Hello,

We hire out hedge trimmers to landscaping crews, and they come back complaining of arms and shoulders. We want a backpack tool support: worn by the user, unpowered, carrying the trimmer in front of him while his hands only guide it. We need about 1,000 a year.

Our trimmers weigh 4 to 6.5 kg and hang by a round front handle, 25 mm in diameter. Our counter staff can set the support for the trimmer going out, with ordinary hand tools. After that the hands should hold up, or push down, no more than 1 kg at any working height. The tool has to follow the work over at least 850 mm of height and 45 degrees to each side. With the user leaning about 5 degrees into the work, it should hang at least 400 mm ahead of the small of his back throughout. He must be able to raise or lower the hanging tool by 600 mm to suit himself, without tools.

Different people wear the same unit from one day to the next. The back length should adjust by at least 70 mm without tools, and everything that touches the body must come off for washing. The unit may weigh 3.5 kg at most. Taken down for the van, no piece should be longer than 1.1 m.

It works outdoors in rain, dust and clippings, and nobody treats hired equipment gently. It must take twice the heaviest trimmer without damage. People will also unhook the trimmer at any height, and the support must survive that.

Please send us a proposal.

Regards,
Equipment manager

**Design reasoning**

## What the trimmer asks of the support

The heaviest trimmer pulls 6.5 × 9.81 = 64 N; the proof load is 128 N. The load hangs well ahead of the wearer, so the moment matters more than the weight. The hands may carry 1 kg either way, so the lift must stay nearly constant over 850 mm.

## Holding the weight up without a motor

An arm over the head, hinged behind it and propped by springs, keeps the front clear for the tool. I call it the boom. It stands on a mast carried by a back plate, and the weight goes down into a hip belt.

| Choice | Taken | Set aside, and why |
|---|---|---|
| Lift | Sprung boom | Elastic line: ±1 kg over 0.85 m allows 23 N/m, so 64 N needs 2.8 m of stretch |
| Spring | Gas struts, 400 N extended | Coil springs: the same 1.3 N/mm rise needs about 310 mm of preload, more than the distance between the pivots |
| Number | Two struts, 51 mm apart | One strut beside the boom: 988 N × 25.5 mm twists it with 25 N m |
| Mast bearing | Two blocks 385 mm apart | One block 43 mm high: the side forces rise to about 1.1 kN |
| Mast | Two lengths | One length: over 1.2 m, too long for the van |

## Boom length and strut geometry

The boom swings 75°. For 400 mm of reach straight ahead at the top, the hinge-to-tip distance must be about 740 mm. Reach at 45° to the side asks for more. The 850 mm of height takes 29.4° either side of level, and with the mast turned 45° the hinge's setback is 122 mm: 866 × cos 45° × cos 29.4° − 122 = 411 mm, where a boom of 806 mm would leave about 360 mm. I take 866 mm, which gives 2 × 866 × sin 37.5° = 1,050 mm of height. The largest tool moment is 64 N × 0.866 m = 55 N m.

The strut balls sit 60 mm out along the boom and 253 mm down the post. The struts' lever is then 43 mm at the bottom, 58 mm at 25° above it and 52 mm at the top. At that middle place each strut gives about 460 N: 2 × 460 × 0.058 = 53 N m, against 54 N m for the heaviest tool and about 2 N m for the boom. The hands carry the rest, about 0.3 kg.

The hinge lies 8 mm below the boom's axis. On the axis, the lever at the bottom would fall from 43 to 36 mm and the tool would sag there.

Each strut bracket has three holes a side, one pair for each tool weight. In all three the struts are fully extended with the boom up, so they unclip unloaded and the ball studs can be moved with a spanner.

| Holes | Lift over the swing, kg |
|---|---|
| First | 5.8 to 6.2 |
| Second | 4.7 to 5.0 |
| Third | 3.4 to 4.1 |

These lifts are calculated and still to be tested.

## Mast, post and boom under load

- **Post**, 22 × 2.5 mm: 64 N × 0.798 m / 673 mm³ = 76 MPa below the struts.
- **Mast**, 25.4 × 1.5 mm: 64 N × 0.74 m / 636 mm³ = 74 MPa below the post's end.
- **Boom**, 22 × 2 mm: 64 N × 0.76 m / 577 mm³ = 84 MPa just beyond its solid root.

Twice the load gives about 170 MPa, against a yield of about 240 MPa for 6061-T6. The cross pins and the spring button lie on the neutral axis, so they take nothing from the most stressed fibres. The pins, not friction, carry the struts' thrust along the tubes.

The mast bends back 21° to pass behind the head. The boom bends down 25° towards its tip.

## Turning, and the two ends of the swing

The mast turns directly in two nylon blocks. Each sees up to 64 × 0.75 / 0.385 = 125 N sideways. The bores are 25.7 mm at their narrowest for the 25.4 mm mast. The upper block is slit, and a cross screw takes up wear and sets the drag. The lower one has an acetal thrust washer and a drain hole. A thumb screw reaching into a groove keeps the mast from lifting out.

The boom's hinge carries about 1,000 N on two bushes of 10 mm bore, 9 mm long: 5.6 MPa. A shoulder screw keeps the nut from pinching the fork.

At the top the struts reach their own ends, and a soft buffer is squeezed 1 mm. At the bottom, twice the rated load overcomes the struts and lands on the other buffer: (87 − 42) N m / 0.035 m = about 1,290 N, or 7.3 MPa on its face, 15 mm across inside the chamfer.

## One cord sets the hanging height

A 4 mm cord is fast at the boom's tip. It runs back to a slider on the boom, returns through the tip eye and drops to a snap hook. The cord's pull cocks the slider, which wedges; squared up by hand with the load off, it slides. Its 367 mm of travel moves the hook about 700 mm, a little under twice as far, as the cord runs at a slant to the boom. A sling on the hook goes round the 25 mm handle. There are no other lines yet, and no hoses.

## Into the hips, and off for washing

The moment reaches the body as a couple between back pad and belt, whose middles lie about 0.36 m apart: 47 / 0.36 = 130 N. The plate is therefore 504 mm long and folded into a hat 11 mm deep. At the waist a flat 2 mm strip would have 62 mm⁴ of stiffness; the hat has about 5,000.

The shoulder straps end in toggles that pass through slots in the plate. Six slots a side, 17 mm apart, give 85 mm of back length. The belt is held by eight M5 screws. The slots are rounded to 1.5 mm where the webbing turns.

## Pieces and how they are made at 1,000 a year

| Piece | Material | Process, and what it asks |
|---|---|---|
| Back plate | 5052-H32, 2 mm | Laser and brake; edges routed, anodised |
| Swivel blocks | PA6-GF30 | Moulded; 3 mm walls, 2.2 mm ribs, 0.6° draft, cored from below |
| Mast, boom | 6061-T6 tube | Bent to radii of 400 and 100 mm, drilled in a jig |
| Post | 6061-T6 tube | Sawn, faced, drilled |
| Head | 6061-T6 | Milled; fork corners take a cutter's radius |
| Boom root, mast foot | 6061-T6 | Turned; the root's lug milled |
| Strut brackets | DC01, 1.5 mm, zinc-plated | Laser and formed round the tube |
| Saddles in the brackets | 6063-T6 | Extruded, sawn, tapped |
| Cord slider | Stainless 304, 6 mm | Laser; seats milled, cord's bar fully rounded |
| Thrust washer, tube plug | Acetal | Turned |
| Covers, linings | Polyester fabric | Hot-cut, sewn and bound |
| Belt and pad fillings | Foam, with a PP sheet in the back pad | Die-cut |
| Straps | Polyester webbing | Hot-cut to length, sewn |

Struts, ball studs, bushes, buffers, hook, buckles and fasteners are bought.

## Assembly and service

1. Screw the blocks to the plate.
2. Sew the whole harness on the bench, button its toggles through the slots, then screw on the belt.
3. Lower the mast in and turn in the thumb screw.
4. Fit the boom to the head, raise it and snap on the unloaded struts.
5. Plug the post into the mast until its button clicks, then reeve the cord.

For washing, eight screws and four toggles free the harness. A worn strut snaps off its balls.

## Check against the brief

| Target | Verdict |
|---|---|
| 4 to 6.5 kg, hands within 1 kg | To be tested at rest, missed in motion: 0.8 kg calculated at worst, with a 4.2 kg tool; seal friction of 10% helps to hold it still, but raises the worst to about 1.3 kg when moving it, and 15 °C of heat or cold shifts the lift by another 5%. The brackets need more holes, in closer steps of lift, the first pair lifting nearer 6.5 kg |
| Set at the counter with hand tools | Met: the ball studs move with a spanner |
| 850 mm of height | Met: 1,050 mm |
| 45° each side | Met: the swivel has no stop |
| 400 mm ahead, leaning 5° | Met over the 850 mm of height asked for: about 500 mm straight ahead, and 400 mm or more at 45° to the side; beyond that height, at the very ends of the swing, about 390 mm is left to the side at the top and 355 mm at the bottom |
| Hook height 600 mm, no tools | Travel met, about 700 mm, set with the tool's weight off the cord; but the unloaded boom then lifts the slider 1.3 to 1.6 m above the hip belt, beyond the wearer's reach, so a pull line down from it must be added; slider's grip to be tested |
| 25 mm handle | Met |
| Back length 70 mm, no tools | Met: 85 mm |
| Comes off for washing | Met |
| 3.5 kg | Met: 2.9 kg |
| Pieces under 1.1 m | Met at 0.94 m only with the struts unclipped and the boom lowered to its stop; left on, boom and post span 1.17 m |
| Twice the load | Tubes met by calculation; seams, cord and blocks to be tested |
| Rain, dirt and rough handling | To be tested, with drops onto the boom's tip and the head |
| Unhooking at any height | Missed: the boom can fly up at 6.0 m/s and hurt someone; whether the support itself survives is to be tested |
| 1,000 a year | Processes suit it; not costed |

Still to change:

- Unhooked low down, the boom rises. At the struts' limit of 300 mm/s the tip could reach 0.3 / 0.043 × 0.866 = 6.0 m/s, and could hurt someone. The struts must be damped much harder in extension; how hard has to be tested, as they will also lag when the trimmer is raised quickly.
- The strut brackets need more holes, in closer steps of lift.
- The cord slider needs a pull line that the wearer can reach.

Weak spots I accept:
- Standing bolt upright cuts the reach at the top to about 350 mm.
- The lower block has no seal, only its drain. If grit wears it in the dirt test, it must get a wiper ring.
- The plate's edges need a router pass.

The model that follows has none of these changes yet. I won't release it until they are made.

design.py (build123d, millimetres) builds the pieces and their assembly, and ends with product, the parts list, where each made piece names the folder of its shop programs. Its other words: bodies: what moves as one, the first standing still; joins: how the copies of a body hold; joints: a tree, each at 0 in the pose drawn; holds_by: the pair that keeps a setting, or hand, or load; stops: copies that meet at the end of a range; loops: pins that close a linkage; cables: drawn only; order: each copy with the way it comes from, and how far; show: about six seconds of the product at work; stands: false if it is held, hung or bolted down; mounted: what a wall, door or bench holds; slack: loose by nature, but captive; in_place: wound, tied or threaded where it sits; carries: the load of its use; yearly: how many are made in a year; spec: the ratings, loads, sizes and flows of such a product; drives: what moves each axis; tools: tool points with their payload. Part 1 of 3:

FILE: design.py
"""Backpack tool support: a mast on a back plate, a boom on two gas struts, a cord and a hook. Light rating, 4 to 6.5 kg."""
from collections import namedtuple
from functools import cache
from math import acos, asin, atan2, ceil, cos, degrees, radians, sin, tan

from build123d import *


# ---- Pose. The wearer faces -x; his right is +y. Heights on the harness count from the middle of the lower socket.
HIP_HEIGHT, BACK_LEAN = 140, 5.5
SWIVEL_POSE = 10  # to the left
BOOM_POSE, BOOM_DOWN, BOOM_UP = -16.5, 25, 50  # from square to the post; the swing each way
CORD_LEAN, CORD_DROP = 10.5, 668

# ---- Back plate: a hat section whose wings sweep forward. Places on a wing count outward from its root.
PLATE_T, PLATE_BEND_R = 2, 2.5
PLATE_BOTTOM, PLATE_TOP, PLATE_CORNER_R = -43, 461, 10
CROWN_X, CROWN_HALF, HAT_DEPTH, HAT_SLOPE, WING_SWEEP = -26, 26, 11, 45, 15
WAIST, WAIST_Z = 10, (95, 280)
LOWER_WING, LOWER_WING_Z, UPPER_WING, UPPER_WING_Z = 54, 33, 48, 358
SLOT_L, SLOT_W, SLOT_OUT, SLOT_TOP, SLOT_PITCH, SLOT_COUNT, SLOT_USED = 30, 9, 25, 447, 17, 6, 2  # a toggle and its strap pass a slot on edge
SIDE_SLOT, SIDE_SLOT_ANGLE, SLOT_CORNER_R = (27, 53), 39, 2
SLOT_EDGE_R, PLATE_CHAMFER = 1.5, 0.3  # the slots are rounded on the wearer's side, where the webbing turns
BELT_SCREWS_AT, BELT_SCREW_PITCH = (25, -5), 30
M5_CLEAR, M6_CLOSE, M6_CLEAR, M5_TAP_DRILL, M6_TAP_DRILL = 5.5, 6.4, 6.6, 4.2, 5

# ---- Swivel blocks
BLOCK_SPACING, BLOCK_W, BLOCK_WALL, BLOCK_RIB, BLOCK_DRAFT, BLOCK_BORE = 385, 45, 3, 2.2, 0.6, 25.7
BLOCK_SCREW_Y, PEG_D, PEG_HOLE, PEG_Z = 15, 4, 4.3, 12
M5_INSERT_D, M5_INSERT_L, M6_INSERT_D, M6_INSERT_L, BOSS_WALL = 6, 8, 7, 6, 2.5  # heat-set brass inserts
CLAMP_H, CLAMP_NOSE, CLAMP_CORNER_R, SLIT_W, DRAG_SCREW_X = 43, 32, 18, 4, 22
SOCKET_H, SOCKET_NOSE, SOCKET_CORNER_R, BLOCK_EDGE_R = 53, 27, 12, 2
SOCKET_FLOOR, DRAIN_D, DRAG_RIB_X = -23.5, 6, 15
THRUST_D, THRUST_T, THRUST_STEM_D, THRUST_STEM_L = 25, 2, 12.1, 14  # its stem is pressed into the mast's foot
KNOB_D, KNOB_H, KNOB_L, DOG_D, DOG_L = 19, 8, 18, 4, 4.5
WASHER_D, WASHER_BORE, WASHER_T = 10, 5.3, 1  # ISO 7089 M5

# ---- Mast, post and boom. Places on the post count from the corner of the mast's bend.
MAST_D, MAST_WALL, MAST_START, MAST_CORNER, MAST_BEND, MAST_BEND_R, MAST_RIM = 25.4, 1.5, 12, 590, 21, 400, 334
FOOT_SPIGOT_D, FOOT_BORE, FOOT_TOP, FOOT_PIN_Z, FOOT_PIN_D, FOOT_PIN_L = 22.2, 12, 42, 32, 4, 25  # bonded and pinned
GROOVE_D, GROOVE_W = 16.6, 5  # takes the thumb screw's dog, which keeps the mast from lifting out
TUBE_D, POST_WALL, BOOM_WALL, INSERT_D, LEAD_IN, SPIGOT_LEAD = 22, 2.5, 2, 17.8, 0.5, 1
POST_OVERLAP, BUTTON_AT, BUTTON_D, BUTTON_HOLE, PLUG_L = 150, 294, 6, 6.2, 40
CAP_T = 2.5
POST_CLAMP_AT, BOOM_CLAMP_AT, PIN_FROM_CLAMP, PIN_D, PIN_L = 401, 58, 39, 5, 28
BOOM_CORNER, BOOM_BEND, BOOM_BEND_R, BOOM_NOSE, EYE_AT = 500, 25, 100, 424, 395
# The hinge lies below the boom's axis, so that the struts keep their lever as the boom comes down
HINGE_DROP, ROOT_W, ROOT_EYE_R, ROOT_KEEL, ROOT_COLLAR, ROOT_SHOULDER, ROOT_END = 8, 21, 9, 12, 25, 28, 106

# ---- Head, about the hinge
HINGE_AT, HINGE_AHEAD = 654, 2
HEAD_D, HEAD_W, HEAD_BOTTOM, HEAD_SCREW_Z, HEAD_CHAMFER = 35, 34.8, -69, -46, 1
ROOF_GAP, ROOF_T, ROOF_LIP, ROOF_COVE_R = 22.5, 3, 39, 7.5
FORK_W, FORK_FLOOR, FORK_CORNER_R, THROAT, ROOF_POCKET_LOW = 23.4, 9.3, 5.5, (-22, 16), -6  # the floor stops the boom's eye at the hinge
HEAD_SOCKET_D, HEAD_SOCKET_FLOOR, HEAD_SCREW_HOLE = 22.2, -27, 5.1
HINGE_D, HINGE_SHOULDER_D, HINGE_L, HINGE_THREAD_L = 10, 9.97, 35, 13  # ISO 7379; its shoulder stands 0.2 proud of the head
HINGE_WASHER_D, HINGE_WASHER_BORE, HINGE_WASHER_T = 16, 8.4, 1.6  # ISO 7089 M8
BUSH_D, BUSH_L, BUSH_FLANGE_D, BUSH_FLANGE_T = 12, 8, 18, 1  # ISO 3547 sizes
UPPER_BUFFER_D, UPPER_BUFFER_H, UPPER_BUFFER_AT, UPPER_BUFFER_SQUEEZE = 12, 8, 17, 1
LOWER_BUFFER_D, LOWER_BUFFER_H, LOWER_BUFFER_Z, BUFFER_STEM_D, BUFFER_STEM_L, BUFFER_HOLE = 16, 4, -35, 5.2, 3, 5

# ---- Strut clamps and struts. A place on a clamp is (along the tube, drop from its axis); along counts down the post, and toward the hinge on the boom.
SHELL_T, SHELL_GAP, SHELL_L, SHELL_CHEEK, SHELL_TAIL, SHELL_TAIL_DROP, SHELL_SCREW_DROP = 1.5, 22.1, 58, 36, 46, 7, 16
POST_TIP_R, POST_SCREW_X, BOOM_TIP_R, BOOM_SCREW_X = 10, -15, 20, -17
# One hole in each clamp for each of the three tool weights, the heaviest first
SETTINGS, SETTING = 3, 0
# The boom's studs sit close under it, for an even lift
POST_STUD, POST_STUD_STEP, BOOM_STUD, BOOM_STUD_STEP = (0, 28), (6, -6), (-2, 16), (10, 0)
SADDLE_TOP, SADDLE_BOTTOM, POST_SADDLE_HALF = 8, 34, 17
BALL_D, BALL_STAND, STUD_D, STUD_L, STUD_HEX = 10, 13, 6, 10, 10
STRUT_D, STRUT_ROD_D, STRUT_BODY_END, STRUT_SOCKET_L, STRUT_SOCKET_D = 15, 6, 162, 18, 15
STRUT_EXTENDED, STRUT_STROKE, STRUT_BORE, STRUT_GUIDE, STRUT_PISTON, STRUT_NEWTONS = 281, 100, 13, 16, 8, 400
STRUT_STUD_D, STRUT_STUD_L = 5, 8

# ---- Cord and its fittings
CORD_D, EYE_DROP, EYE_R, EYE_WIRE, DEAD_END_ANGLE = 4, 25, 9.5, 4.5, 60
SLIDER_AT, SLIDER_COCK, SLIDER_T, SLIDER_D, SLIDER_EYE_DROP, SLIDER_EYE, SLIDER_EYE_D = 337, 17, 6, 36, 23, 9, 22
SLIDER_HOLE, SLIDER_SEAT, SLIDER_NOTCH_W, SLIDER_NOTCH_H, SLIDER_NOTCH_R = 22.4, 22.1, 17, 26, 6  # the notches leave four seats that form a vee, off the boom's top and bottom
HOOK_L, HOOK_WIRE, HOOK_TOP_R, HOOK_BOWL_R, GATE_L, GATE_D, GATE_PIVOT, GATE_SWING = 100, 8, 9, 29, 42, 8, 5, 36
SLING_W, SLING_T, SLING_DROP, HANDLE_D = 12, 2, 46, 25
SLIDER_RUN_OUT_R = 4  # where the rounding of the eye's rim ends
SLIDER_RANGE, FERRULE_L, FERRULE_AT = (-226, 141), 16, (24, 84)

# ---- Harness. A bend is (straight before it, angle, inside radius, skew of its line); a positive angle turns away from the wearer.
WEB_T, BAR_R, FOLD_R, LAP_GAP = 1.5, 1.6, 1.6, 0.05
CLOTH_GAP = 2 * WEB_T  # both legs of a toggle's loop lie between plate and cloth
TAPE_T, TAPE_LAP, TAPE_CROWN = 0.5, 8, 3
BELT_LAYERS = {"cover": 1, "core": 4, "foam": 6, "lining": 1}  # from outside in
BELT_BENDS = [(10, -WING_SWEEP, 90), (63, -75, 118), (36, -20, 50), (66, -34, 52)]
BELT_TOP = [(0, 113), (60, 113), (115, 113), (166, 95), (229, 86), (297, 92), (362, 108)]
BELT_END = [(444, 60), (444, 16)]
BELT_BOTTOM = [(0, -77), (60, -75), (113, -66), (208, -39), (293, -18), (385, 2)]
BELT_CORNER_R, PATCH_OUT, PATCH_H = 12, 47, 50
NUT_PLATE, NUT_PLATE_T, NUT_PLATE_R, CLINCH_HOLE = 46, 1.5, 5, 6.4
BELT_WEB_W, BELT_WEB_START, BELT_WEB_SLOPE = 38, (52, -14), 10
ADJUSTER_AT, ADJUSTER_SLOPE, LOCK_BAR_PITCH = 34, 7, 13
WAIST_TAIL, WAIST_TAIL_END = [(72, 178, 4, 54), (76, -51, 30, 50)], 35
WAIST_BUCKLE_BAR, CHEST_BUCKLE_BAR, BELT_LOCK_SLACK, SHOULDER_LOCK_SLACK, TOGGLE_BAR = 32, 24, 3, 1, 2.5
LOOP_LAP, CHEST_TAIL = 20, 80  # each sewn loop is closed by three bar tacks
RING_W, RING_H, RING_WIRE, TAB_W, TAB_L, TAB_LAP, REAR_TAB_AT, FRONT_TAB_AT = 38, 24, 4, 30, 43, 28, 18, (21, 41)
PAD_LAYERS = {"cover": 1, "stiffener": 1, "foam": 8, "lining": 1}  # from outside in
PAD_BENDS = [(40, -WING_SWEEP, 30)]
PAD_OUTLINE = [(0, 274), (56, 274), (98, 372), (126, 488), (0, 488)]
PAD_CORNER_R = (14, 200, 30)
FLAP_W, FLAP_T, FLAP_START, FLAP_BEND, FLAP_END, FLAP_CORNER_R = 60, 4, 468, (26, -30, 20), 38, 16
SHOULDER_WEB_W, SIDE_WEB_W, CHEST_WEB_W = 25, 20, 20
# A toggle's loop is left unsewn for ANCHOR_FREE from the bar. Slackened, it reaches 24 out of its slot, and the toggle needs 13.5 to turn over.
ANCHOR_FREE, ANCHOR_RAMP, ANCHOR_END = 25, (46, 35, 3), 20
SHOULDER_LAYERS = {"cover": 1, "foam": 6, "lining": 1}  # from outside in
SHOULDER_PAD_W, SHOULDER_PAD_START, SHOULDER_PAD_CORNER_R = 48, 478, 9
SHOULDER_BENDS = [(11, -78, 20, 8), (47, -14, 70, -17, -23), (54, -33, 80, 8), (53, -46, 70, -13, -12)]
SHOULDER_END, LOCK_STRAP_L, CHEST_STRAP_AT, CHEST_STRAP_LAP = (80, -45), 78, 15, 42
SIDE_BEND, SIDE_LOCK_AT, SIDE_TAIL, SIDE_TAIL_END = (12, -45, 40, -57), 27, [(24, -63, 10, -34), (17, 90, 10, 35)], 140

# ---- Sizes that follow
WING_ROOT = (CROWN_X - HAT_DEPTH, CROWN_HALF + HAT_DEPTH / tan(radians(HAT_SLOPE)))
WING = Location(Plane((*WING_ROOT, 0), x_dir=(-sin(radians(WING_SWEEP)), cos(radians(WING_SWEEP)), 0), z_dir=(cos(radians(WING_SWEEP)), sin(radians(WING_SWEEP)), 0)))
CLOTH = WING * Pos(0, 0, -PLATE_T - CLOTH_GAP)  # outer face of belt and pad
BELT_SCREWS = [(BELT_SCREWS_AT[0] + i * BELT_SCREW_PITCH / 2, BELT_SCREWS_AT[1] + j * BELT_SCREW_PITCH / 2) for i in (-1, 1) for j in (-1, 1)]
SHOULDER_SLOT = (SLOT_OUT, SLOT_TOP - SLOT_USED * SLOT_PITCH)
SHOULDER_PAD_T = sum(SHOULDER_LAYERS.values())
TAPER = tan(radians(BLOCK_DRAFT))
FOOT_BOTTOM = SOCKET_FLOOR + THRUST_T
POST_START, POST_END = MAST_RIM - POST_OVERLAP, HINGE_AT + HEAD_SOCKET_FLOOR
HEAD_FRONT, HEAD_REAR = HINGE_AHEAD - HEAD_D / 2, HINGE_AHEAD + HEAD_D / 2
RAISED, LOWERED = BOOM_POSE + BOOM_UP, BOOM_POSE - BOOM_DOWN
SHELL_FACE = SHELL_GAP / 2 + SHELL_T
STRUT_Y = SHELL_FACE + BALL_STAND
ROOT_FLAT = ROOF_GAP - UPPER_BUFFER_H + UPPER_BUFFER_SQUEEZE - HINGE_DROP
SADDLE_DROP = (SADDLE_TOP + SADDLE_BOTTOM) / 2
# The boom saddle's sloping end lands flat on the lower buffer.
BOOM_SADDLE_HALF = BOOM_CLAMP_AT + ((SADDLE_DROP - HINGE_DROP) * sin(radians(LOWERED)) + HEAD_FRONT - LOWER_BUFFER_H) / cos(radians(LOWERED))
Clamp = namedtuple("Clamp", "tip_r saddle_half screw studs")
POST_CLAMP, BOOM_CLAMP = (Clamp(tip_r, half, (screw_x, SHELL_SCREW_DROP), [(stud[0] + k * step[0], stud[1] + k * step[1]) for k in range(SETTINGS)]) for tip_r, half, screw_x, stud, step in (
    (POST_TIP_R, POST_SADDLE_HALF, POST_SCREW_X, POST_STUD, POST_STUD_STEP), (BOOM_TIP_R, BOOM_SADDLE_HALF, BOOM_SCREW_X, BOOM_STUD, BOOM_STUD_STEP)))
KNOB_SEAT = SOCKET_NOSE - SOCKET_H / 2 * TAPER
M5_BOSS, M6_BOSS = M5_INSERT_D + 2 * BOSS_WALL, M6_INSERT_D + 2 * BOSS_WALL

UP = (Align.CENTER, Align.CENTER, Align.MIN)
DOWN = (Align.CENTER, Align.CENTER, Align.MAX)


# ======== Folded sheet and draped cloth ========
class Bend:
    """One bend of a flat blank: x runs along the blank, y across it and z through its thickness."""

    def __init__(self, before, thick, start, angle, radius, skew):
        self.before, self.angle, self.radius, self.skew = before, angle, radius, skew
        self.k = 0.38 if radius <= thick else 0.43 if radius <= 3 * thick else 0.5
        self.allowance = radians(abs(angle)) * (radius + self.k * thick)
        self.start, self.end = start, start * Pos(self.allowance / cos(radians(skew)), 0, 0)
        self.line = start * Rot(0, 0, skew)
        self.height = thick + radius if angle > 0 else -radius
        self.axis = before * self.line * Pos(0, 0, self.height)

    def at(self, part):
        """Where the blank lies when this part of the bend is done."""
        return self.axis * Rot(0, -self.angle * part, 0) * Pos(-self.allowance * part, 0, -self.height) * self.line.inverse()

    def ruling(self, part):
        return self.line * Pos(self.allowance * part, 0, 0)


class Run:
    """The way of a sheet or strap, from its start through its bends. tip is how far it has come in the flat."""

    def __init__(self, start, thick):
        self.start, self.thick, self.place, self.tip, self.bends = start, thick, start, Pos(), []

    def here(self, ahead=0):
        return self.place * self.tip * Pos(ahead, 0, 0)

    def after(self, number, ahead=0):
        """A place on the straight that follows that bend."""
        return self.bends[number].at(1) * self.bends[number].end * Pos(ahead, 0, 0)

    def straight(self, length, veer=0):
        """veer: the blank itself is cut to a curve, and turns so far on this stretch."""
        self.tip = self.tip * Pos(length / 2, 0, 0) * Rot(0, 0, veer) * Pos(length / 2, 0, 0)
        return self

    def bend(self, straight, angle, radius, skew=0, veer=0):
        self.straight(straight, veer)
        self.bends.append(Bend(self.place, self.thick, self.tip, angle, radius, skew))
        self.place, self.tip = self.bends[-1].at(1), self.bends[-1].end
        return self

    def through(self, bends):
        for bend in bends:
            self.bend(*bend)
        return self

    def wrap(self, axis, angle):
        """Bends round the y axis of a bar, or of a bend in the layer below."""
        seen = self.here().inverse() * axis
        p, d = seen.position, seen.y_axis.direction
        up = p.Z > self.thick / 2
        return self.bend(p.X - p.Y * d.X / d.Y, abs(angle) * (1 if up else -1), p.Z - self.thick if up else -p.Z, degrees(atan2(-d.X / d.Y, 1)))

    def follow(self, bends):
        for bend in bends:
            self.wrap(bend.axis, bend.angle)
        return self

    def onto(self, face, radius):
        """Bends so that the underside comes to lie on that face."""
        seen = self.here().inverse() * face
        normal = seen.z_axis.direction
        skew = atan2(normal.Y / normal.X, 1)
        angle = atan2(-normal.X / cos(skew), normal.Z)
        setback = (radius + self.thick * (angle > 0)) * tan(abs(angle) / 2) / cos(skew)
        return self.bend(seen.position.dot(normal) / normal.X - setback, degrees(angle), radius, degrees(skew))

    def aim(self, straight, way, radius):
        """Bends so that the strap runs on in that direction."""
        seen = (Location((0, 0, 0), self.place.orientation).inverse() * Pos(way)).position
        skew = atan2(seen.Y / (seen.X - 1), 1)
        return self.bend(straight, degrees(atan2(seen.Z, seen.X * cos(skew) + seen.Y * sin(skew))), radius, degrees(skew))

    def sewn_loop(self, bar, lap):
        """Passes round a bar and comes back to lie on itself."""
        leg = self.place
        self.wrap(bar, 200)
        return self.onto(leg * Pos(0, 0, 2 * self.thick + LAP_GAP if self.bends[-1].angle > 0 else -LAP_GAP) * Rot(180, 0, 0), 2 * FOLD_R).straight(lap)

    def backward(self):
        """The same way, from its end to its start."""
        return Run(self.here() * Rot(0, 0, 180), self.thick).follow(self.bends[::-1])

    def spot(self, point):
        """Where the blank lies at that point of the flat."""
        place = self.start
        for bend in self.bends:
            part = (bend.line.inverse() * Pos(point)).position.X / bend.allowance
            if part <= 0:
                break
            place = bend.at(min(part, 1))
        return place

    def shortening(self, outer, x):
        """How much shorter this inner layer is than the outer face, up to x."""
        return sum((a.allowance - b.allowance) * min(max((x - a.start.position.X) / a.allowance, 0), 1) for a, b in zip(outer.bends, self.bends))


def drape(run, flat):
    """The solids of a flat blank laid along its run: an extrusion for each straight, a revolve or loft for each bend."""
    solids, rest = [], flat.face()
    for bend in run.bends:
        first, last = (Plane(bend.ruling(part) * Rot(0, 90, 0)) for part in (0, 1))
        solids.append(bend.before * Solid.extrude(rest.split(first, Keep.BOTTOM).face(), (0, 0, run.thick)))
        steps = max(4, ceil(abs(bend.angle) / 12), ceil(bend.allowance / 12))
        spans, sections = set(), []
        for part in (k / steps for k in range(steps + 1)):
            ends = sorted((v.center() for v in rest.intersect(bend.ruling(part) * Edge.make_line((0, -2000), (0, 2000))).vertices()), key=lambda p: p.Y)
            a, b, up = ends[0], ends[-1], Vector(0, 0, run.thick)
            sections.append(bend.at(part) * Wire.make_polygon([a, b, b + up, a + up]))
            spans.add((round(a.Y, 4), round(b.Y, 4)))
        if len(spans) == 1 and abs(bend.skew) < 1e-6:
            solids.append(Solid.revolve(Face(sections[0]), abs(bend.angle), Axis(bend.axis.position, bend.axis.y_axis.direction * (-1 if bend.angle > 0 else 1))))
        else:
            solids.append(Solid.make_loft(sections))
        rest = rest.split(last, Keep.TOP).face()
    return [*solids, run.place * Solid.extrude(rest, (0, 0, run.thick))]


def back_run(bends, depth=0, thick=0):
    """A layer of the belt or pad, from the middle of the back to the right; its outer face lies depth under the cloth's."""
    middle = Run(Location(Plane.YZ), 0).bend(*bends[0])
    shift = (middle.here().inverse() * CLOTH).position.Z / cos(radians(WING_SWEEP))
    outer = Run(Pos(shift, 0, 0) * middle.start, 0).through(bends)
    return Run(outer.start * Pos(0, 0, -depth - thick), thick).follow(outer.bends) if thick else outer


def depth_of(layers, name):
    return sum(list(layers.values())[: list(layers).index(name)])


def layer_run(bends, layers, name):
    return back_run(bends, depth_of(layers, name), layers[name])


def on_wing(run, number, out, z):
    """A place on the wing, in the blank of a run whose straight after that bend lies along it."""
    p = (run.bends[number].at(1).inverse() * WING * Pos(out, z, 0)).position
    return p.X, p.Y


def strap_flat(run, width, corner=0):
    with BuildSketch() as flat:
        Rectangle(run.tip.position.X, width, align=(Align.MIN, Align.CENTER))
        if corner:
            fillet(flat.vertices(), corner)
    return flat.sketch


def draped(run, flat, left=False):
    with BuildPart() as part:
        add(drape(run, flat))
        if left:
            mirror(about=Plane.XZ, mode=Mode.REPLACE)
    return part.part


def strap(run, width, left=False):
    return draped(run, strap_flat(run, width), left)


def both_halves(run, flat):
    with BuildPart() as part:
        add(drape(run, flat))
        mirror(about=Plane.XZ)
    return part.part


def binding(run, flat, top, bottom, half=False, left=False):
    """Tape folded round the edge of a sewn pack, whose faces lie at top and bottom."""
    with BuildSketch(Plane.YZ) as fold:
        for grow, mode in ((TAPE_T, Mode.ADD), (0, Mode.SUBTRACT)):
            with BuildLine():
                Polyline((0, top + grow), (TAPE_LAP, top + grow), (TAPE_LAP, bottom - grow), (0, bottom - grow))
                EllipticalCenterArc((0, (top + bottom) / 2), TAPE_CROWN + grow, (top - bottom) / 2 + grow, start_angle=90, arc_size=180)
            make_face(mode=mode)
    skin = []
    for edge in flat.edges().filter_by(lambda e: not half or e.center().X > 1):
        steps, sections = max(4, ceil(edge.length / 9)), []
        inward = 1 if flat.face().is_inside(edge @ 0.5 + Vector(0, 0, 1).cross(edge % 0.5)) else -1
        for part in (k / steps for k in range(steps + 1)):
            point, way = edge @ part, edge % part * inward
            sections.append(run.spot(point) * Pos(point) * Rot(0, 0, degrees(atan2(way.Y, way.X))) * fold.sketch.face().outer_wire())
        skin += Shell.make_loft(sections).faces()
    with BuildPart() as part:
        add(Solid(Shell(skin + [face.mirror(Plane.XZ) for face in skin if half])))
        if left:
            mirror(about=Plane.XZ, mode=Mode.REPLACE)
    return part.part


# ======== The ways of belt, pad and straps (right side) ========
BELT, PAD = back_run(BELT_BENDS), back_run(PAD_BENDS)
SEATED = Pos(SLOT_W / 2 - BAR_R - WEB_T, 0, 0)  # its strap draws a toggle to that side of the slot
SHOULDER_TOGGLE = WING * Pos(*SHOULDER_SLOT) * Rot(0, 0, 90) * SEATED
SIDE_TOGGLE = WING * Pos(*SIDE_SLOT) * Rot(0, 0, SIDE_SLOT_ANGLE) * SEATED


def anchored(toggle):
    """A strap whose end is looped round a toggle's bar. Both legs go in through the slot and turn the same way over its rounded edge.
    They are free of each other and of the cloth for ANCHOR_FREE; only the LOOP_LAP beyond that is bar-tacked, through both legs and the cover."""
    lap = ANCHOR_FREE + LOOP_LAP
    run = Run(toggle * Pos(lap, 0, LAP_GAP - PLATE_T) * Rot(0, 180, 0), WEB_T).bend(lap - BAR_R - WEB_T - SLOT_EDGE_R, -90, SLOT_EDGE_R)
    return run.wrap(toggle * Pos(0, 0, TOGGLE_BAR), 180).onto(CLOTH, 2 * FOLD_R)


def to_buckle(run, straight, radius, height):
    """Turns a strap across the wearer's front. Gives the place of the buckle, whose bars lie at that height from the strap's underside."""
    run.aim(straight, (0, -1, 0), radius)
    return run.here(run.here().position.Y) * Pos(0, 0, height)


SIDE_STRAP = anchored(SIDE_TOGGLE).follow(BELT.bends[1:2]).bend(*SIDE_BEND)
# Side strap, lock and lock strap are of one width and lie in one line, so that the strap bears squarely on the whole bar. Its tail droops beyond the lock's lip.
SHOULDER_LOCK = SIDE_STRAP.here(SIDE_LOCK_AT) * Pos(0, 0, WEB_T + BAR_R) * Rot(0, 0, 180) * Pos(-LOCK_BAR_PITCH, 0, 0)
SIDE_STRAP.wrap(SHOULDER_LOCK * Pos(LOCK_BAR_PITCH, 0, 0), 180).through(SIDE_TAIL).straight(SIDE_TAIL_END)
LOCK_STRAP = Run(SHOULDER_LOCK * Pos(-LOCK_STRAP_L, 0, BAR_R), WEB_T).sewn_loop(SHOULDER_LOCK, LOOP_LAP)
SHOULDER_PAD = Run(CLOTH * Pos(SLOT_OUT, SHOULDER_PAD_START, TAPE_T) * Rot(0, 0, 90), SHOULDER_PAD_T).through(SHOULDER_BENDS)
SHOULDER_PAD.onto(SHOULDER_LOCK * Pos(0, 0, BAR_R - SHOULDER_PAD_T), 50).straight(*SHOULDER_END)
# The anchor runs on over the shoulder, along the middle of the cover; it and the lock strap are box-stitched to that one band of cloth, for 70 and 40.
SHOULDER_ANCHOR = anchored(SHOULDER_TOGGLE).bend(*ANCHOR_RAMP).onto(SHOULDER_PAD.start * Pos(0, 0, SHOULDER_PAD_T), ANCHOR_RAMP[2])
SHOULDER_ANCHOR.follow(SHOULDER_PAD.bends[:1]).straight(ANCHOR_END)
# The right chest strap is sewn to its buckle; the left one passes round the other half's bar and is pulled tight by its tail.
CHEST_STRAP, CHEST_ADJUSTER = (Run(SHOULDER_PAD.after(3, CHEST_STRAP_AT) * Rot(0, 0, 90) * Pos(-CHEST_STRAP_LAP / 4, 0, SHOULDER_PAD_T), WEB_T) for _ in range(2))
CHEST_BUCKLE = to_buckle(CHEST_STRAP, CHEST_STRAP_LAP, 30, WEB_T + BAR_R)
CHEST_STRAP.sewn_loop(CHEST_BUCKLE * Pos(-CHEST_BUCKLE_BAR, 0, 0), LOOP_LAP)
CHEST_ADJUSTER.follow(CHEST_STRAP.bends[:1]).wrap(CHEST_BUCKLE * Pos(-CHEST_BUCKLE_BAR, 0, 0), 180).straight(CHEST_TAIL)
BELT_STRAP = Run(CLOTH * Pos(*BELT_WEB_START) * Rot(0, 0, BELT_WEB_SLOPE), WEB_T).follow(BELT.bends[1:3])
BELT_LOCK = BELT_STRAP.here(ADJUSTER_AT) * Pos(0, 0, WEB_T + BAR_R) * Rot(0, 0, ADJUSTER_SLOPE - BELT_WEB_SLOPE)
BELT_STRAP.sewn_loop(BELT_LOCK, LOOP_LAP)
WAIST_BAR = BELT_LOCK * Pos(LOCK_BAR_PITCH, 0, 0)
WAIST_STRAP = Run(WAIST_BAR * Pos(0, 0, BAR_R), WEB_T).through(WAIST_TAIL).straight(WAIST_TAIL_END).backward()
# The front rings' tabs are sewn to the belt, and the waist straps run free over them.
WAIST_STRAP.wrap(WAIST_BAR, 180).onto(BELT.after(3) * Pos(0, 0, 2 * (WEB_T + LAP_GAP) + TAPE_T) * Rot(180, 0, 0), BELT_BENDS[3][2])
RING_TABS = [BELT_STRAP.after(0, REAR_TAB_AT) * Pos(0, 0, WEB_T) * Rot(0, 0, -90), BELT.after(3) * Pos(*FRONT_TAB_AT) * Rot(0, 0, ADJUSTER_SLOPE - 90) * Pos(TAB_L - TAB_LAP - RING_WIRE, 0, 0)]
WAIST_BUCKLE = to_buckle(WAIST_STRAP, 49, 40, -BAR_R)
WAIST_STRAP.sewn_loop(WAIST_BUCKLE * Pos(-WAIST_BUCKLE_BAR, 0, 0), LOOP_LAP)
RING_BAR = Pos(BELT_WEB_W / 2 + 5, 0, WEB_T + RING_WIRE / 2)
RING_TAB = Run(RING_BAR * Pos(-TAB_L, 0, -WEB_T - RING_WIRE / 2), WEB_T).sewn_loop(RING_BAR, TAB_LAP)
NECK_FLAP = Run(PAD.start * Pos(0, FLAP_START, 0) * Rot(0, 0, 90), FLAP_T).bend(*FLAP_BEND).straight(FLAP_END)
PLATE = Run(Pos(CROWN_X - PLATE_T, 0, 0) * Location(Plane.YZ), PLATE_T)
PLATE.bend(CROWN_HALF - (PLATE_BEND_R + PLATE_T) * tan(radians(HAT_SLOPE / 2)), -HAT_SLOPE, PLATE_BEND_R).onto(WING * Pos(0, 0, -PLATE_T), PLATE_BEND_R)
SHELL = Run(Location(Plane((0, -SHELL_GAP / 2, -SHELL_CHEEK), x_dir=(0, 0, 1), z_dir=(0, -1, 0))), SHELL_T).bend(SHELL_CHEEK, -180, SHELL_GAP / 2).straight(SHELL_CHEEK)


# ======== Back frame ========
def back_plate_flat():
    """The right half of the blank, without the crown's holes."""
    edge = [(LOWER_WING, PLATE_BOTTOM), (LOWER_WING, LOWER_WING_Z), (WAIST, WAIST_Z[0]), (WAIST, WAIST_Z[1]), (UPPER_WING, UPPER_WING_Z), (UPPER_WING, PLATE_TOP)]
    with BuildSketch() as flat:
        Polygon((0, PLATE_BOTTOM), *[on_wing(PLATE, 1, *p) for p in edge], (0, PLATE_TOP), align=None)
        fillet(flat.vertices().filter_by(lambda v: v.X > 1), PLATE_CORNER_R)
        with Locations([on_wing(PLATE, 1, SLOT_OUT, SLOT_TOP - k * SLOT_PITCH) for k in range(SLOT_COUNT)]):
            RectangleRounded(SLOT_L, SLOT_W, SLOT_CORNER_R, mode=Mode.SUBTRACT)
        with Locations(on_wing(PLATE, 1, *SIDE_SLOT)):
            RectangleRounded(SLOT_W, SLOT_L, SLOT_CORNER_R, rotation=SIDE_SLOT_ANGLE, mode=Mode.SUBTRACT)
        with Locations([on_wing(PLATE, 1, *p) for p in BELT_SCREWS]):
            Circle(M5_CLEAR / 2, mode=Mode.SUBTRACT)
    return flat.sketch


def crown_holes():
    with BuildSketch() as holes:
        with Locations((0, 0), (0, BLOCK_SPACING)):
            with GridLocations(2 * BLOCK_SCREW_Y, 0, 2, 1):
                Circle(M5_CLEAR / 2)
            with GridLocations(0, 2 * PEG_Z, 1, 2):
                Circle(PEG_HOLE / 2)
    return holes.sketch


def make_back_plate():
    """The webbing turns on a radius of its own thickness. The slots' outer edges, and the outline on both faces, are broken."""
    with BuildPart() as plate:
        add(both_halves(PLATE, back_plate_flat()))
        slots = lambda side: [edge for face in plate.faces() if face.normal_at().X * side > 0 for wire in face.inner_wires() if len(wire.edges()) > 1 for edge in wire.edges()]
        fillet(slots(-1), SLOT_EDGE_R)
        chamfer(slots(1), PLATE_CHAMFER)
        chamfer(plate.edges().filter_by(lambda e: abs(e.center().Z - PLATE_TOP) < 0.01 and abs(e.center().Y) < 1), PLATE_CHAMFER)  # runs on all round the outline
        extrude(PLATE.start * crown_holes(), amount=PLATE_T, dir=(1, 0, 0), mode=Mode.SUBTRACT)
    return plate.part


def block_outside(height, nose, corner_r, inset=0):
    """A swivel block's outer form, or the room inside its wall. It narrows upward; the flat front is formed by a slide."""
    low, high, front = -height / 2, height / 2 - inset, CROWN_X + inset
    with BuildPart() as form:
        with BuildSketch(Plane.XZ) as side:
            Polygon((front, low), (nose - inset, low), (nose - inset - (high - low) * TAPER, high), (front + (high - low) * TAPER * bool(inset), high), align=None)
            fillet(side.vertices().filter_by(lambda v: v.X > 0 and (v.Y > 0 or not inset)), corner_r - inset)
        extrude(amount=BLOCK_W, both=True)
        with BuildSketch(Plane.YZ.offset(CROWN_X - 1)):
            with Locations((0, low - 1)):
                Trapezoid(BLOCK_W - 2 * inset, height + 2, 90 - BLOCK_DRAFT, align=(Align.CENTER, Align.MIN))
        extrude(amount=nose - CROWN_X + 2, mode=Mode.INTERSECT)
        if not inset:
            fillet(form.edges().filter_by(lambda e: abs(e.center().Y) > 1 and e.center().X > CROWN_X + 1), BLOCK_EDGE_R)
    return form.part


def block_bore(low, high, grow=0):
    return Solid.make_cone(BLOCK_BORE / 2 + grow, BLOCK_BORE / 2 + grow + (high - low) * TAPER, high - low, Plane.XY.offset(low))


def clamp_slit(grow=0):
    with BuildPart() as slit:
        with BuildSketch(Plane.YZ):
            Trapezoid(SLIT_W + 2 * grow, CLAMP_H + 2, 90 - BLOCK_DRAFT, rotation=180)
        extrude(amount=CLAMP_NOSE + 1)
    return slit.part


def block_pockets(height, nose, corner_r, floor, cross_ribs=(), rear_boss=False):
    """The coring, open downward: all the room inside the wall but the bearing tube, its ribs and the bosses for the inserts"""
    rib_y, front_boss = BLOCK_SCREW_Y - (M5_BOSS - BLOCK_RIB) / 2, M5_INSERT_L + 1 + BLOCK_RIB
    ribs = [*[((x, 0), BLOCK_RIB, BLOCK_W) for x in (0, *cross_ribs)], *[((CROWN_X / 2, side * rib_y), -CROWN_X, BLOCK_RIB) for side in (-1, 1)]]
    bosses = [((CROWN_X, side * (BLOCK_W / 2 + rib_y) / 2), 2 * front_boss, BLOCK_W / 2 - rib_y, -M5_BOSS / 2) for side in (-1, 1)]
    if rear_boss:
        ribs += [((nose / 2, side * (M6_BOSS - BLOCK_RIB) / 2), nose, BLOCK_RIB) for side in (-1, 1)]
        bosses.append(((KNOB_SEAT, 0), 2 * M6_INSERT_L, M6_BOSS - BLOCK_RIB, -M6_BOSS / 2))
    with BuildPart() as pockets:
        add(block_outside(height, nose, corner_r, BLOCK_WALL))
        add(block_bore(floor, height / 2, BLOCK_WALL), mode=Mode.SUBTRACT)
        for at, length, width, low in [(*rib, -height / 2) for rib in ribs] + bosses:
            with BuildSketch(Plane.XY.offset(low)):
                with Locations(at):
                    Rectangle(length, width)
            extrude(amount=height, taper=-BLOCK_DRAFT, mode=Mode.SUBTRACT)
    return pockets.part


def block_front(height):
    """The locating pegs of a block's front, and what the slide cores out there: the inserts' holes and the room above their bosses."""
    low, high = M5_BOSS / 2, height / 2 - BLOCK_WALL
    with BuildPart() as pegs:
        with Locations(Plane.YZ.offset(CROWN_X)), GridLocations(0, 2 * PEG_Z, 1, 2):
            Cone(PEG_D / 2 - 0.1, PEG_D / 2, PLATE_T, align=DOWN)
    with BuildPart() as holes:
        with BuildSketch(Plane.YZ.offset(CROWN_X)):
            with GridLocations(2 * BLOCK_SCREW_Y, 0, 2, 1), Locations((0, (low + high) / 2)):
                RectangleRounded(M5_INSERT_D + 1, high - low, 1)
        extrude(amount=M5_INSERT_L + 1, taper=BLOCK_DRAFT)
        with Locations(Plane.YZ.offset(CROWN_X)), GridLocations(2 * BLOCK_SCREW_Y, 0, 2, 1):
            Cylinder(M5_INSERT_D / 2, M5_INSERT_L + 1, align=UP)
    return pegs.part, holes.part


def clamp_pockets():
    """A rib in front of the drag screw and the rear wall behind it carry its washers."""
    return block_pockets(CLAMP_H, CLAMP_NOSE, CLAMP_CORNER_R, -CLAMP_H / 2, cross_ribs=[DRAG_RIB_X]) - clamp_slit(BLOCK_WALL)


def clamp_opening():
    with BuildPart() as opening:
        add([block_bore(-CLAMP_H / 2 - 1, CLAMP_H / 2 + 1), clamp_slit()])
    return opening.part


def make_upper_clamp():
    pegs, holes = block_front(CLAMP_H)
    with BuildPart() as clamp:
        add(block_outside(CLAMP_H, CLAMP_NOSE, CLAMP_CORNER_R))
        for room in (clamp_pockets(), clamp_opening(), holes):
            add(room, mode=Mode.SUBTRACT)
        add(pegs)
        with Locations(Plane.XZ * Pos(DRAG_SCREW_X, 0)):
            Cylinder(M5_CLEAR / 2, BLOCK_W, mode=Mode.SUBTRACT)
    return clamp.part


def socket_pockets():
    return block_pockets(SOCKET_H, SOCKET_NOSE, SOCKET_CORNER_R, -SOCKET_H / 2, rear_boss=True)


def socket_opening():
    with BuildPart() as opening:
        add(block_bore(SOCKET_FLOOR, SOCKET_H / 2 + 1))
        with Locations((0, 0, SOCKET_FLOOR)):
            Cone(DRAIN_D / 2 - 0.2, DRAIN_D / 2, SOCKET_H / 2 + SOCKET_FLOOR + 1, align=DOWN)
    return opening.part


def make_lower_socket():
    pegs, holes = block_front(SOCKET_H)
    with BuildPart() as socket:
        add(block_outside(SOCKET_H, SOCKET_NOSE, SOCKET_CORNER_R))
        for room in (socket_pockets(), socket_opening(), holes):
            add(room, mode=Mode.SUBTRACT)
        add(pegs)
        with Locations(Plane.YZ):
            Cylinder(M6_CLEAR / 2, SOCKET_NOSE, align=UP, mode=Mode.SUBTRACT)
        with Locations(Plane.YZ.offset(KNOB_SEAT - M6_INSERT_L - 1)):
            Cylinder(M6_INSERT_D / 2, 2 * M6_INSERT_L, align=UP, mode=Mode.SUBTRACT)
    return socket.part


def ring(outside, inside, length, lead_in=0):
    with BuildPart() as part:
        Cylinder(outside / 2, length, align=UP)
        if lead_in:
            chamfer(part.edges().filter_by(GeomType.CIRCLE), lead_in)
        Cylinder(inside / 2, length, align=UP, mode=Mode.SUBTRACT)
    return part.part


def make_thrust_washer():
    """It stays on the mast when that is taken out"""
    with BuildPart() as washer:
        Cylinder(THRUST_D / 2, THRUST_T, align=UP)
        Cylinder(THRUST_STEM_D / 2, THRUST_T + THRUST_STEM_L, align=UP)
        ends = washer.edges().filter_by(GeomType.CIRCLE).sort_by(Axis.Z)
        chamfer(ends[-1], SPIGOT_LEAD)
        chamfer(ends[0], LEAD_IN)
        Cylinder(DRAIN_D / 2, THRUST_T + THRUST_STEM_L, align=UP, mode=Mode.SUBTRACT)
    return washer.part


# ======== Mast, post and head ========
UPPER_MAST = Pos(0, 0, MAST_CORNER) * Rot(0, MAST_BEND, 0)
NOSE = Pos(-BOOM_CORNER, 0, 0) * Rot(0, -BOOM_BEND, 0)
UPPER_BUFFER = Rot(0, RAISED, 0) * Pos(-UPPER_BUFFER_AT, 0, ROOF_GAP)
LOWER_BUFFER = Pos(HEAD_FRONT, 0, LOWER_BUFFER_Z) * Rot(0, 90, 0)


def bent_tube(points, radius, outside, wall):
    with BuildPart() as tube:
        with BuildLine() as path:
            FilletPolyline(*points, radius=radius)
        with BuildSketch(Plane(points[0], z_dir=Vector(points[1]) - Vector(points[0]))):
            Circle(outside / 2)
            Circle(outside / 2 - wall, mode=Mode.SUBTRACT)
        sweep(path=path.line)
    return tube.part


def make_mast():
    with BuildPart() as mast:
        add(bent_tube([(0, 0, MAST_START), UPPER_MAST.position, (UPPER_MAST * Pos(0, 0, MAST_RIM)).position], MAST_BEND_R, MAST_D, MAST_WALL))
        with Locations(Pos(0, 0, FOOT_PIN_Z) * Rot(90, 0, 0)):
            Cylinder(FOOT_PIN_D / 2, 2 * MAST_D, mode=Mode.SUBTRACT)
        with Locations(UPPER_MAST * Pos(0, 0, BUTTON_AT) * Rot(-90, 0, 0)):
            Cylinder(BUTTON_HOLE / 2, MAST_D, align=UP, mode=Mode.SUBTRACT)
    return mast.part


def make_mast_foot():
    with BuildPart() as foot:
        with Locations((0, 0, FOOT_BOTTOM)):
            Cylinder(MAST_D / 2, MAST_START - FOOT_BOTTOM, align=UP)
            Cylinder(FOOT_SPIGOT_D / 2, FOOT_TOP - FOOT_BOTTOM, align=UP)
        ends = foot.edges().filter_by(GeomType.CIRCLE).sort_by(Axis.Z)
        chamfer([ends[0], ends[-1]], SPIGOT_LEAD)
        Cylinder(FOOT_BORE / 2, 2 * FOOT_TOP, mode=Mode.SUBTRACT)
        with BuildSketch():
            Circle(MAST_D)
            Circle(GROOVE_D / 2, mode=Mode.SUBTRACT)
        extrude(amount=GROOVE_W / 2, both=True, mode=Mode.SUBTRACT)
        with Locations(Pos(0, 0, FOOT_PIN_Z) * Rot(90, 0, 0)):
            Cylinder(FOOT_PIN_D / 2, MAST_D, mode=Mode.SUBTRACT)
    return foot.part


def make_post():
    """Where it is bent most, its holes lie on the neutral axis."""
    with BuildPart() as post:
        with BuildSketch(Plane.XY.offset(POST_START)):
            Circle(TUBE_D / 2)
            Circle(TUBE_D / 2 - POST_WALL, mode=Mode.SUBTRACT)
        extrude(amount=POST_END - POST_START)
        chamfer(post.edges().filter_by(GeomType.CIRCLE).group_by(SortBy.RADIUS)[-1], LEAD_IN)
        with Locations(Pos(0, 0, BUTTON_AT) * Rot(-90, 0, 0)):
            Cylinder(BUTTON_HOLE / 2, TUBE_D, align=UP, mode=Mode.SUBTRACT)
        with Locations(Pos(0, 0, POST_CLAMP_AT + PIN_FROM_CLAMP) * Rot(90, 0, 0)):
            Cylinder(PIN_D / 2, 2 * TUBE_D, mode=Mode.SUBTRACT)
        with Locations(Pos(0, 0, HINGE_AT + HEAD_SCREW_Z) * Rot(0, 90, 0)):
            Cylinder(HEAD_SCREW_HOLE / 2, 2 * TUBE_D, mode=Mode.SUBTRACT)
    return post.part


def head_outline():
    """The head from the side. Its roof lies along the raised boom."""
    up = radians(RAISED)
    roof = lambda x, gap: (x, (gap - x * sin(up)) / cos(up))
    lip = lambda gap: roof(gap * sin(up) - ROOF_LIP * cos(up), gap)
    with BuildSketch() as side:
        Polygon((HEAD_FRONT, HEAD_BOTTOM), (HEAD_REAR, HEAD_BOTTOM), roof(HEAD_REAR, ROOF_GAP + ROOF_T), lip(ROOF_GAP + ROOF_T), lip(ROOF_GAP), roof(HEAD_FRONT, ROOF_GAP), align=None)
        fillet(side.vertices().sort_by_distance(roof(HEAD_FRONT, ROOF_GAP))[0], ROOF_COVE_R)
    return side.sketch


def make_head():
    with BuildPart() as head:
        extrude(Plane.XZ * head_outline(), amount=HEAD_W / 2, both=True)
        chamfer(head.edges().filter_by(lambda e: abs(e.center().Y) > 1), HEAD_CHAMFER)
        # The fork is two pockets: one under the roof, and one square to the front with a lead-in.
        for angle, floor, (low, high) in ((RAISED, 0, (ROOF_POCKET_LOW, ROOF_GAP)), (0, FORK_FLOOR, THROAT)):
            with BuildSketch(Plane(Rot(0, angle, 0) * Location(Plane.YZ.offset(floor)))):
                with Locations((0, (low + high) / 2)):
                    RectangleRounded(FORK_W, high - low, FORK_CORNER_R)
            extrude(amount=-2 * HEAD_D, mode=Mode.SUBTRACT)
        with BuildSketch(Plane.YZ.offset(HEAD_FRONT)):
            with Locations((0, sum(THROAT) / 2)):
                RectangleRounded(FORK_W + 2 * SPIGOT_LEAD, THROAT[1] - THROAT[0] + 2 * SPIGOT_LEAD, FORK_CORNER_R + SPIGOT_LEAD)
        extrude(amount=SPIGOT_LEAD, taper=45, mode=Mode.SUBTRACT)
        with Locations(Plane.XZ.offset(HEAD_W / 2)):
            CounterSinkHole(HINGE_D / 2, HINGE_D / 2 + LEAD_IN, counter_sink_angle=90)
        with Locations(Pos(HINGE_AHEAD, 0, HEAD_BOTTOM) * Rot(180, 0, 0)):
            CounterSinkHole(HEAD_SOCKET_D / 2, HEAD_SOCKET_D / 2 + SPIGOT_LEAD, HEAD_SOCKET_FLOOR - HEAD_BOTTOM, 90)
        with Locations(Pos(HINGE_AHEAD, 0, HEAD_SCREW_Z) * Rot(0, 90, 0)):
            Cylinder(5 / 2, 2 * HEAD_D, mode=Mode.SUBTRACT)  # M5 in the front wall
            Cylinder(M5_CLEAR / 2, HEAD_D, align=UP, mode=Mode.SUBTRACT)
        with Locations(UPPER_BUFFER, LOWER_BUFFER):
            Cylinder(BUFFER_HOLE / 2, HEAD_D / 2, align=UP, mode=Mode.SUBTRACT)
    return head.part


# ======== Boom: its origin lies on its axis, above the hinge, and it points along -x ========
def make_boom():
    with BuildPart() as boom:
        add(bent_tube([(-ROOT_SHOULDER, 0, 0), NOSE.position, (NOSE * Pos(-BOOM_NOSE, 0, 0)).position], BOOM_BEND_R, TUBE_D, BOOM_WALL))
        with Locations(Pos(-BOOM_CLAMP_AT - PIN_FROM_CLAMP, 0, 0) * Rot(90, 0, 0)):
            Cylinder(PIN_D / 2, 2 * TUBE_D, mode=Mode.SUBTRACT)
        with Locations(NOSE * Pos(-EYE_AT, 0, 0)):
            Cylinder(M5_CLEAR / 2, 2 * TUBE_D, mode=Mode.SUBTRACT)
    return boom.part


def boom_root_profile():
    """(x, radius) from the lug's face to the end of the spigot."""
    collar, spigot, lead = TUBE_D / 2, INSERT_D / 2, SPIGOT_LEAD
    return [(-ROOT_COLLAR, collar), (-ROOT_SHOULDER, collar), (-ROOT_SHOULDER, spigot), (lead - ROOT_END, spigot), (-ROOT_END, spigot - lead)]


def boom_root_lug():
    """The lug from the side: a flat for the upper buffer, a slope down to the eye, and a keel back to the collar."""
    eye = Vector(0, -HINGE_DROP)
    heel, keel = Vector(UPPER_BUFFER_D / 2 - UPPER_BUFFER_AT + 1, ROOT_FLAT), Vector(-ROOT_COLLAR, -ROOT_KEEL)
    touch = lambda point, side: eye + (point - eye).normalized().rotate(Axis.Z, side * degrees(acos(ROOT_EYE_R / (point - eye).length))) * ROOT_EYE_R
    with BuildSketch() as lug:
        with BuildLine():
            Polyline(touch(keel, 1), keel, (-ROOT_COLLAR, ROOT_FLAT), heel, touch(heel, -1))
            ThreePointArc(touch(heel, -1), eye + (ROOT_EYE_R, 0), touch(keel, 1))
        make_face()
    return lug.sketch


def make_boom_root():
    """Carries the hinge bushes, and fills the tube under the boom clamp"""
    with BuildPart() as root:
        with BuildSketch():
            Polygon((-ROOT_COLLAR, 0), *boom_root_profile(), (-ROOT_END, 0), align=None)
        revolve(axis=Axis.X)
        extrude(Plane.XZ * boom_root_lug(), amount=ROOT_W / 2, both=True)
        with Locations([Pos(0, side * ROOT_W / 2, -HINGE_DROP) * Rot(-90 * side, 0, 0) for side in (-1, 1)]):
            CounterSinkHole(BUSH_D / 2, BUSH_D / 2 + LEAD_IN, ROOT_W, 90)
        with Locations(Plane.XZ * Pos(-BOOM_CLAMP_AT - PIN_FROM_CLAMP, 0)):
            Cylinder(PIN_D / 2, TUBE_D, mode=Mode.SUBTRACT)
    return root.part


def make_tube_plug():
    """Caps the boom. Its stem fills the tube where the eye bolt clamps it."""
    with BuildPart() as plug:
        Cylinder(TUBE_D / 2, CAP_T, align=UP)
        Cylinder(INSERT_D / 2, PLUG_L, align=DOWN)
        ends = plug.edges().filter_by(GeomType.CIRCLE).sort_by(Axis.Z)
        chamfer([ends[0], ends[-1]], SPIGOT_LEAD)
        with Locations(Pos(0, 0, EYE_AT - BOOM_NOSE) * Rot(0, 90, 0)):
            Cylinder(M5_CLEAR / 2, TUBE_D, mode=Mode.SUBTRACT)
    return plug.part


def clamp_flat(clamp):
    """Two pointed cheeks, and between them the wrap with its tail for the pin. A cheek's edge lies along the head when the boom is down."""
    middle, slope = SHELL.tip.position.X / 2, radians(-LOWERED)
    axis = middle - SHELL_CHEEK
    point = middle - clamp.tip_r + clamp.tip_r / sin(slope)
    tail = axis + SHELL_TAIL_DROP
    edge = [(point - SHELL_L / 2 / tan(slope), -SHELL_L / 2), (point, 0), (tail, (point - tail) * tan(slope)), (tail, SHELL_TAIL)]
    with BuildSketch() as flat:
        with Locations((middle, 0)):
            Polygon(*edge, *[(-x, y) for x, y in reversed(edge)], align=None)
            for d, places in ((M6_CLOSE, clamp.studs), (M5_CLEAR, [clamp.screw])):
                with Locations([(side * (axis + drop), -along) for along, drop in places for side in (-1, 1)]):
                    Circle(d / 2, mode=Mode.SUBTRACT)
        tips = flat.face().outer_wire().vertices().sort_by(Axis.X)
        fillet([tips[0], tips[-1]], clamp.tip_r)
    return flat.sketch


def clamp_shell(clamp):
    """It holds the saddle to the tube, and one spring pin through both sides of the tail takes the struts' thrust along it."""
    with BuildPart() as shell:
        add(drape(SHELL, clamp_flat(clamp)))
        with Locations(Plane.XZ * Pos(-PIN_FROM_CLAMP, 0)):
            Cylinder(PIN_D / 2, PIN_L, mode=Mode.SUBTRACT)
    return shell.part


def make_strut_clamp():
    return clamp_shell(POST_CLAMP)


def make_boom_clamp():
    return clamp_shell(BOOM_CLAMP)


def saddle_section():
    with BuildSketch() as section:
        with Locations((0, -SADDLE_TOP)):
            Rectangle(TUBE_D, SADDLE_BOTTOM - SADDLE_TOP, align=(Align.CENTER, Align.MAX))
        Circle(TUBE_D / 2, mode=Mode.SUBTRACT)
        fillet(section.vertices(), 0.5)
    return section.sketch

def clamp_saddle(clamp):
    """Fills a clamp, seats on the tube and takes the ball studs"""
    with BuildPart() as saddle:
        extrude(Plane.YZ * saddle_section(), amount=SHELL_L, both=True)
        with BuildSketch(Plane.XZ):
            half = lambda drop: clamp.saddle_half + (SADDLE_DROP - drop) * tan(radians(-LOWERED))
            Polygon((half(0), 0), (-half(0), 0), (-half(SHELL_CHEEK), -SHELL_CHEEK), (half(SHELL_CHEEK), -SHELL_CHEEK), align=None)
        extrude(amount=TUBE_D, both=True, mode=Mode.INTERSECT)
        for thread_d, places in ((STUD_D, clamp.studs), (5, [clamp.screw])):  # M6 and M5
            with Locations(Plane.XZ), Locations([(along, -drop) for along, drop in places]):
                Cylinder(thread_d / 2, TUBE_D, mode=Mode.SUBTRACT)
    return saddle.part


def make_saddle():
    return clamp_saddle(POST_CLAMP)


def make_boom_saddle():
    return clamp_saddle(BOOM_CLAMP)


def cord_slider_flat():
    with BuildSketch() as flat:
        Circle(SLIDER_D / 2)
        with Locations((0, -SLIDER_EYE_DROP / 2)):
            SlotCenterToCenter(SLIDER_EYE_DROP, SLIDER_EYE_D, rotation=90)
        fillet(flat.vertices().filter_by(lambda v: -SLIDER_EYE_DROP + 1 < v.Y < -1), 3)
        Circle(SLIDER_HOLE / 2, mode=Mode.SUBTRACT)
        RectangleRounded(SLIDER_NOTCH_W, SLIDER_NOTCH_H, SLIDER_NOTCH_R, mode=Mode.SUBTRACT)
        with Locations((0, -SLIDER_EYE_DROP)):
            Circle(SLIDER_EYE / 2, mode=Mode.SUBTRACT)
    return flat.sketch


def slider_rounding(radius):
    """Half the section of an opening that reaches so far on both faces, and leaves a full radius between them."""
    with BuildSketch() as section:
        Rectangle(radius, SLIDER_T, align=(Align.MIN, Align.CENTER))
        with Locations((radius, 0)):
            Circle(SLIDER_T / 2, mode=Mode.SUBTRACT)
    return section.sketch


def make_cord_slider():
    """The cord's pull cocks it until four seats of the boom's own curve wedge on the boom, at 20 to 35 MPa and from a friction of 0.12 up.
    Squared up, it slides. The cord turns round a bar with a full radius inside and outside, and meets no edge."""
    eye, run_out = Vector(0, -SLIDER_EYE_DROP), (SLIDER_EYE_D - SLIDER_T) / 2 + SLIDER_RUN_OUT_R
    with BuildPart() as slider:
        extrude(cord_slider_flat(), amount=SLIDER_T / 2, both=True)
        revolve(Pos(eye) * (Plane.XZ * slider_rounding((SLIDER_EYE + SLIDER_T) / 2)), Axis(eye, (0, 0, 1)), mode=Mode.SUBTRACT)
        revolve(Pos(eye - (run_out, 0)) * (Plane.XZ * slider_rounding(SLIDER_RUN_OUT_R)), Axis(eye, (0, 0, 1)), 180, mode=Mode.SUBTRACT)
        for end in (eye - (run_out, 0), eye + (run_out, 0)):
            revolve(Pos(end) * (Plane.XZ * slider_rounding(SLIDER_RUN_OUT_R)), Axis(end, (0, 0, 1)), mode=Mode.SUBTRACT)
        Cylinder(SLIDER_SEAT / 2, SLIDER_D, rotation=(-SLIDER_COCK, 0, 0), mode=Mode.SUBTRACT)
    return slider.part


# ======== Harness ========
def belt_flat(name=None):
    """The right half of a layer's blank; without a name, of the belt's outer face."""
    run = layer_run(BELT_BENDS, BELT_LAYERS, name) if name else BELT
    top, end, bottom = ([(x - run.shortening(BELT, x), z) for x, z in row] for row in (BELT_TOP, BELT_END, BELT_BOTTOM))
    with BuildSketch() as flat:
        with BuildLine():
            Spline(*top, tangents=((1, 0), (1, 0.28)))
            Polyline(top[-1], *end)
            Spline(*bottom, end[-1], tangents=((1, 0), (1, 0.24)))
            Line(bottom[0], top[0])
        make_face()
        fillet(flat.vertices().filter_by(lambda v: v.X > 1), BELT_CORNER_R)
        if name == "cover":
            with Locations([on_wing(run, 0, *p) for p in BELT_SCREWS]):
                Circle(M5_CLEAR / 2, mode=Mode.SUBTRACT)
        if name == "core":
            with Locations(on_wing(run, 0, *BELT_SCREWS_AT)):
                RectangleRounded(NUT_PLATE + 1, NUT_PLATE + 1, NUT_PLATE_R, mode=Mode.SUBTRACT)
    return flat.sketch


def belt_layer(name):
    return both_halves(layer_run(BELT_BENDS, BELT_LAYERS, name), belt_flat(name))


def make_belt_cover():
    return belt_layer("cover")


def make_belt_core():
    return belt_layer("core")


def make_belt_foam():
    return belt_layer("foam")


def make_belt_lining():
    return belt_layer("lining")


def make_belt_binding():
    return binding(BELT, belt_flat(), 0, -sum(BELT_LAYERS.values()), half=True)


BELT_PATCH = back_run(BELT_BENDS[:1], -CLOTH_GAP, CLOTH_GAP)


def belt_patch_flat():
    with BuildSketch() as flat:
        with Locations((0, BELT_SCREWS_AT[1])):
            Rectangle(on_wing(BELT_PATCH, 0, PATCH_OUT, 0)[0], PATCH_H, align=(Align.MIN, Align.CENTER))
        with Locations([on_wing(BELT_PATCH, 0, *p) for p in BELT_SCREWS]):
            Circle(M5_CLEAR / 2, mode=Mode.SUBTRACT)
    return flat.sketch


def make_belt_patch():
    """Heavy webbing that spreads the screws' load over the cover, and keeps room for the side straps behind the plate"""
    return both_halves(BELT_PATCH, belt_patch_flat())


def nut_plate_flat():
    with BuildSketch() as flat:
        RectangleRounded(NUT_PLATE, NUT_PLATE, NUT_PLATE_R)
        with GridLocations(BELT_SCREW_PITCH, BELT_SCREW_PITCH, 2, 2):
            Circle(CLINCH_HOLE / 2, mode=Mode.SUBTRACT)
    return flat.sketch


def make_nut_plate():
    with BuildPart() as plate:
        extrude(nut_plate_flat(), amount=NUT_PLATE_T)
    return plate.part


def pad_flat(name=None):
    run = layer_run(PAD_BENDS, PAD_LAYERS, name) if name else PAD
    points = [(x - run.shortening(PAD, x), z) for x, z in PAD_OUTLINE]
    with BuildSketch() as flat:
        Polygon(*points, align=None)
        for point, radius in zip(points[1:], PAD_CORNER_R):
            fillet(flat.vertices().sort_by_distance(point)[0], radius)
    return flat.sketch


def pad_layer(name):
    return both_halves(layer_run(PAD_BENDS, PAD_LAYERS, name), pad_flat(name))


def make_pad_cover():
    return pad_layer("cover")


def make_pad_stiffener():
    return pad_layer("stiffener")


def make_pad_foam():
    return pad_layer("foam")


def make_pad_lining():
    return pad_layer("lining")


def make_pad_binding():
    return binding(PAD, pad_flat(), 0, -sum(PAD_LAYERS.values()), half=True)


def make_neck_flap():
    return draped(NECK_FLAP, strap_flat(NECK_FLAP, FLAP_W, FLAP_CORNER_R))


def make_flap_binding():
    return binding(NECK_FLAP, strap_flat(NECK_FLAP, FLAP_W, FLAP_CORNER_R), FLAP_T, 0)


def shoulder_run(name):
    lift = SHOULDER_PAD_T - depth_of(SHOULDER_LAYERS, name) - SHOULDER_LAYERS[name]
    return Run(SHOULDER_PAD.start * Pos(0, 0, lift), SHOULDER_LAYERS[name]).follow(SHOULDER_PAD.bends)


def shoulder_flat(run):
    """Cut to a curve, so that it lies flat on the shoulder and runs out under the arm, in line with its lock."""
    stations = [Pos()]
    for own, whole in zip(run.bends, SHOULDER_PAD.bends):
        stations.append(own.at(0.5).inverse() * whole.at(0.5) * whole.start * Pos(whole.allowance / 2, 0, 0))
    stations.append(run.place.inverse() * SHOULDER_PAD.here())
    with BuildSketch() as flat:
        with BuildLine():
            ways = [tuple(stations[end].x_axis.direction)[:2] for end in (0, -1)]
            edges = [Spline([tuple((at * Pos(0, side * SHOULDER_PAD_W / 2, 0)).position)[:2] for at in stations], tangents=ways, tangent_scalars=(1, 1)) for side in (-1, 1)]
            for end in (0, 1):
                Line(edges[0] @ end, edges[1] @ end)
        make_face()
        fillet(flat.vertices(), SHOULDER_PAD_CORNER_R)
    return flat.sketch


def shoulder_layer(name, left=False):
    return draped(shoulder_run(name), shoulder_flat(shoulder_run(name)), left)


def make_right_shoulder_cover():
    return shoulder_layer("cover")


def make_left_shoulder_cover():
    return shoulder_layer("cover", left=True)


def make_right_shoulder_foam():
    return shoulder_layer("foam")
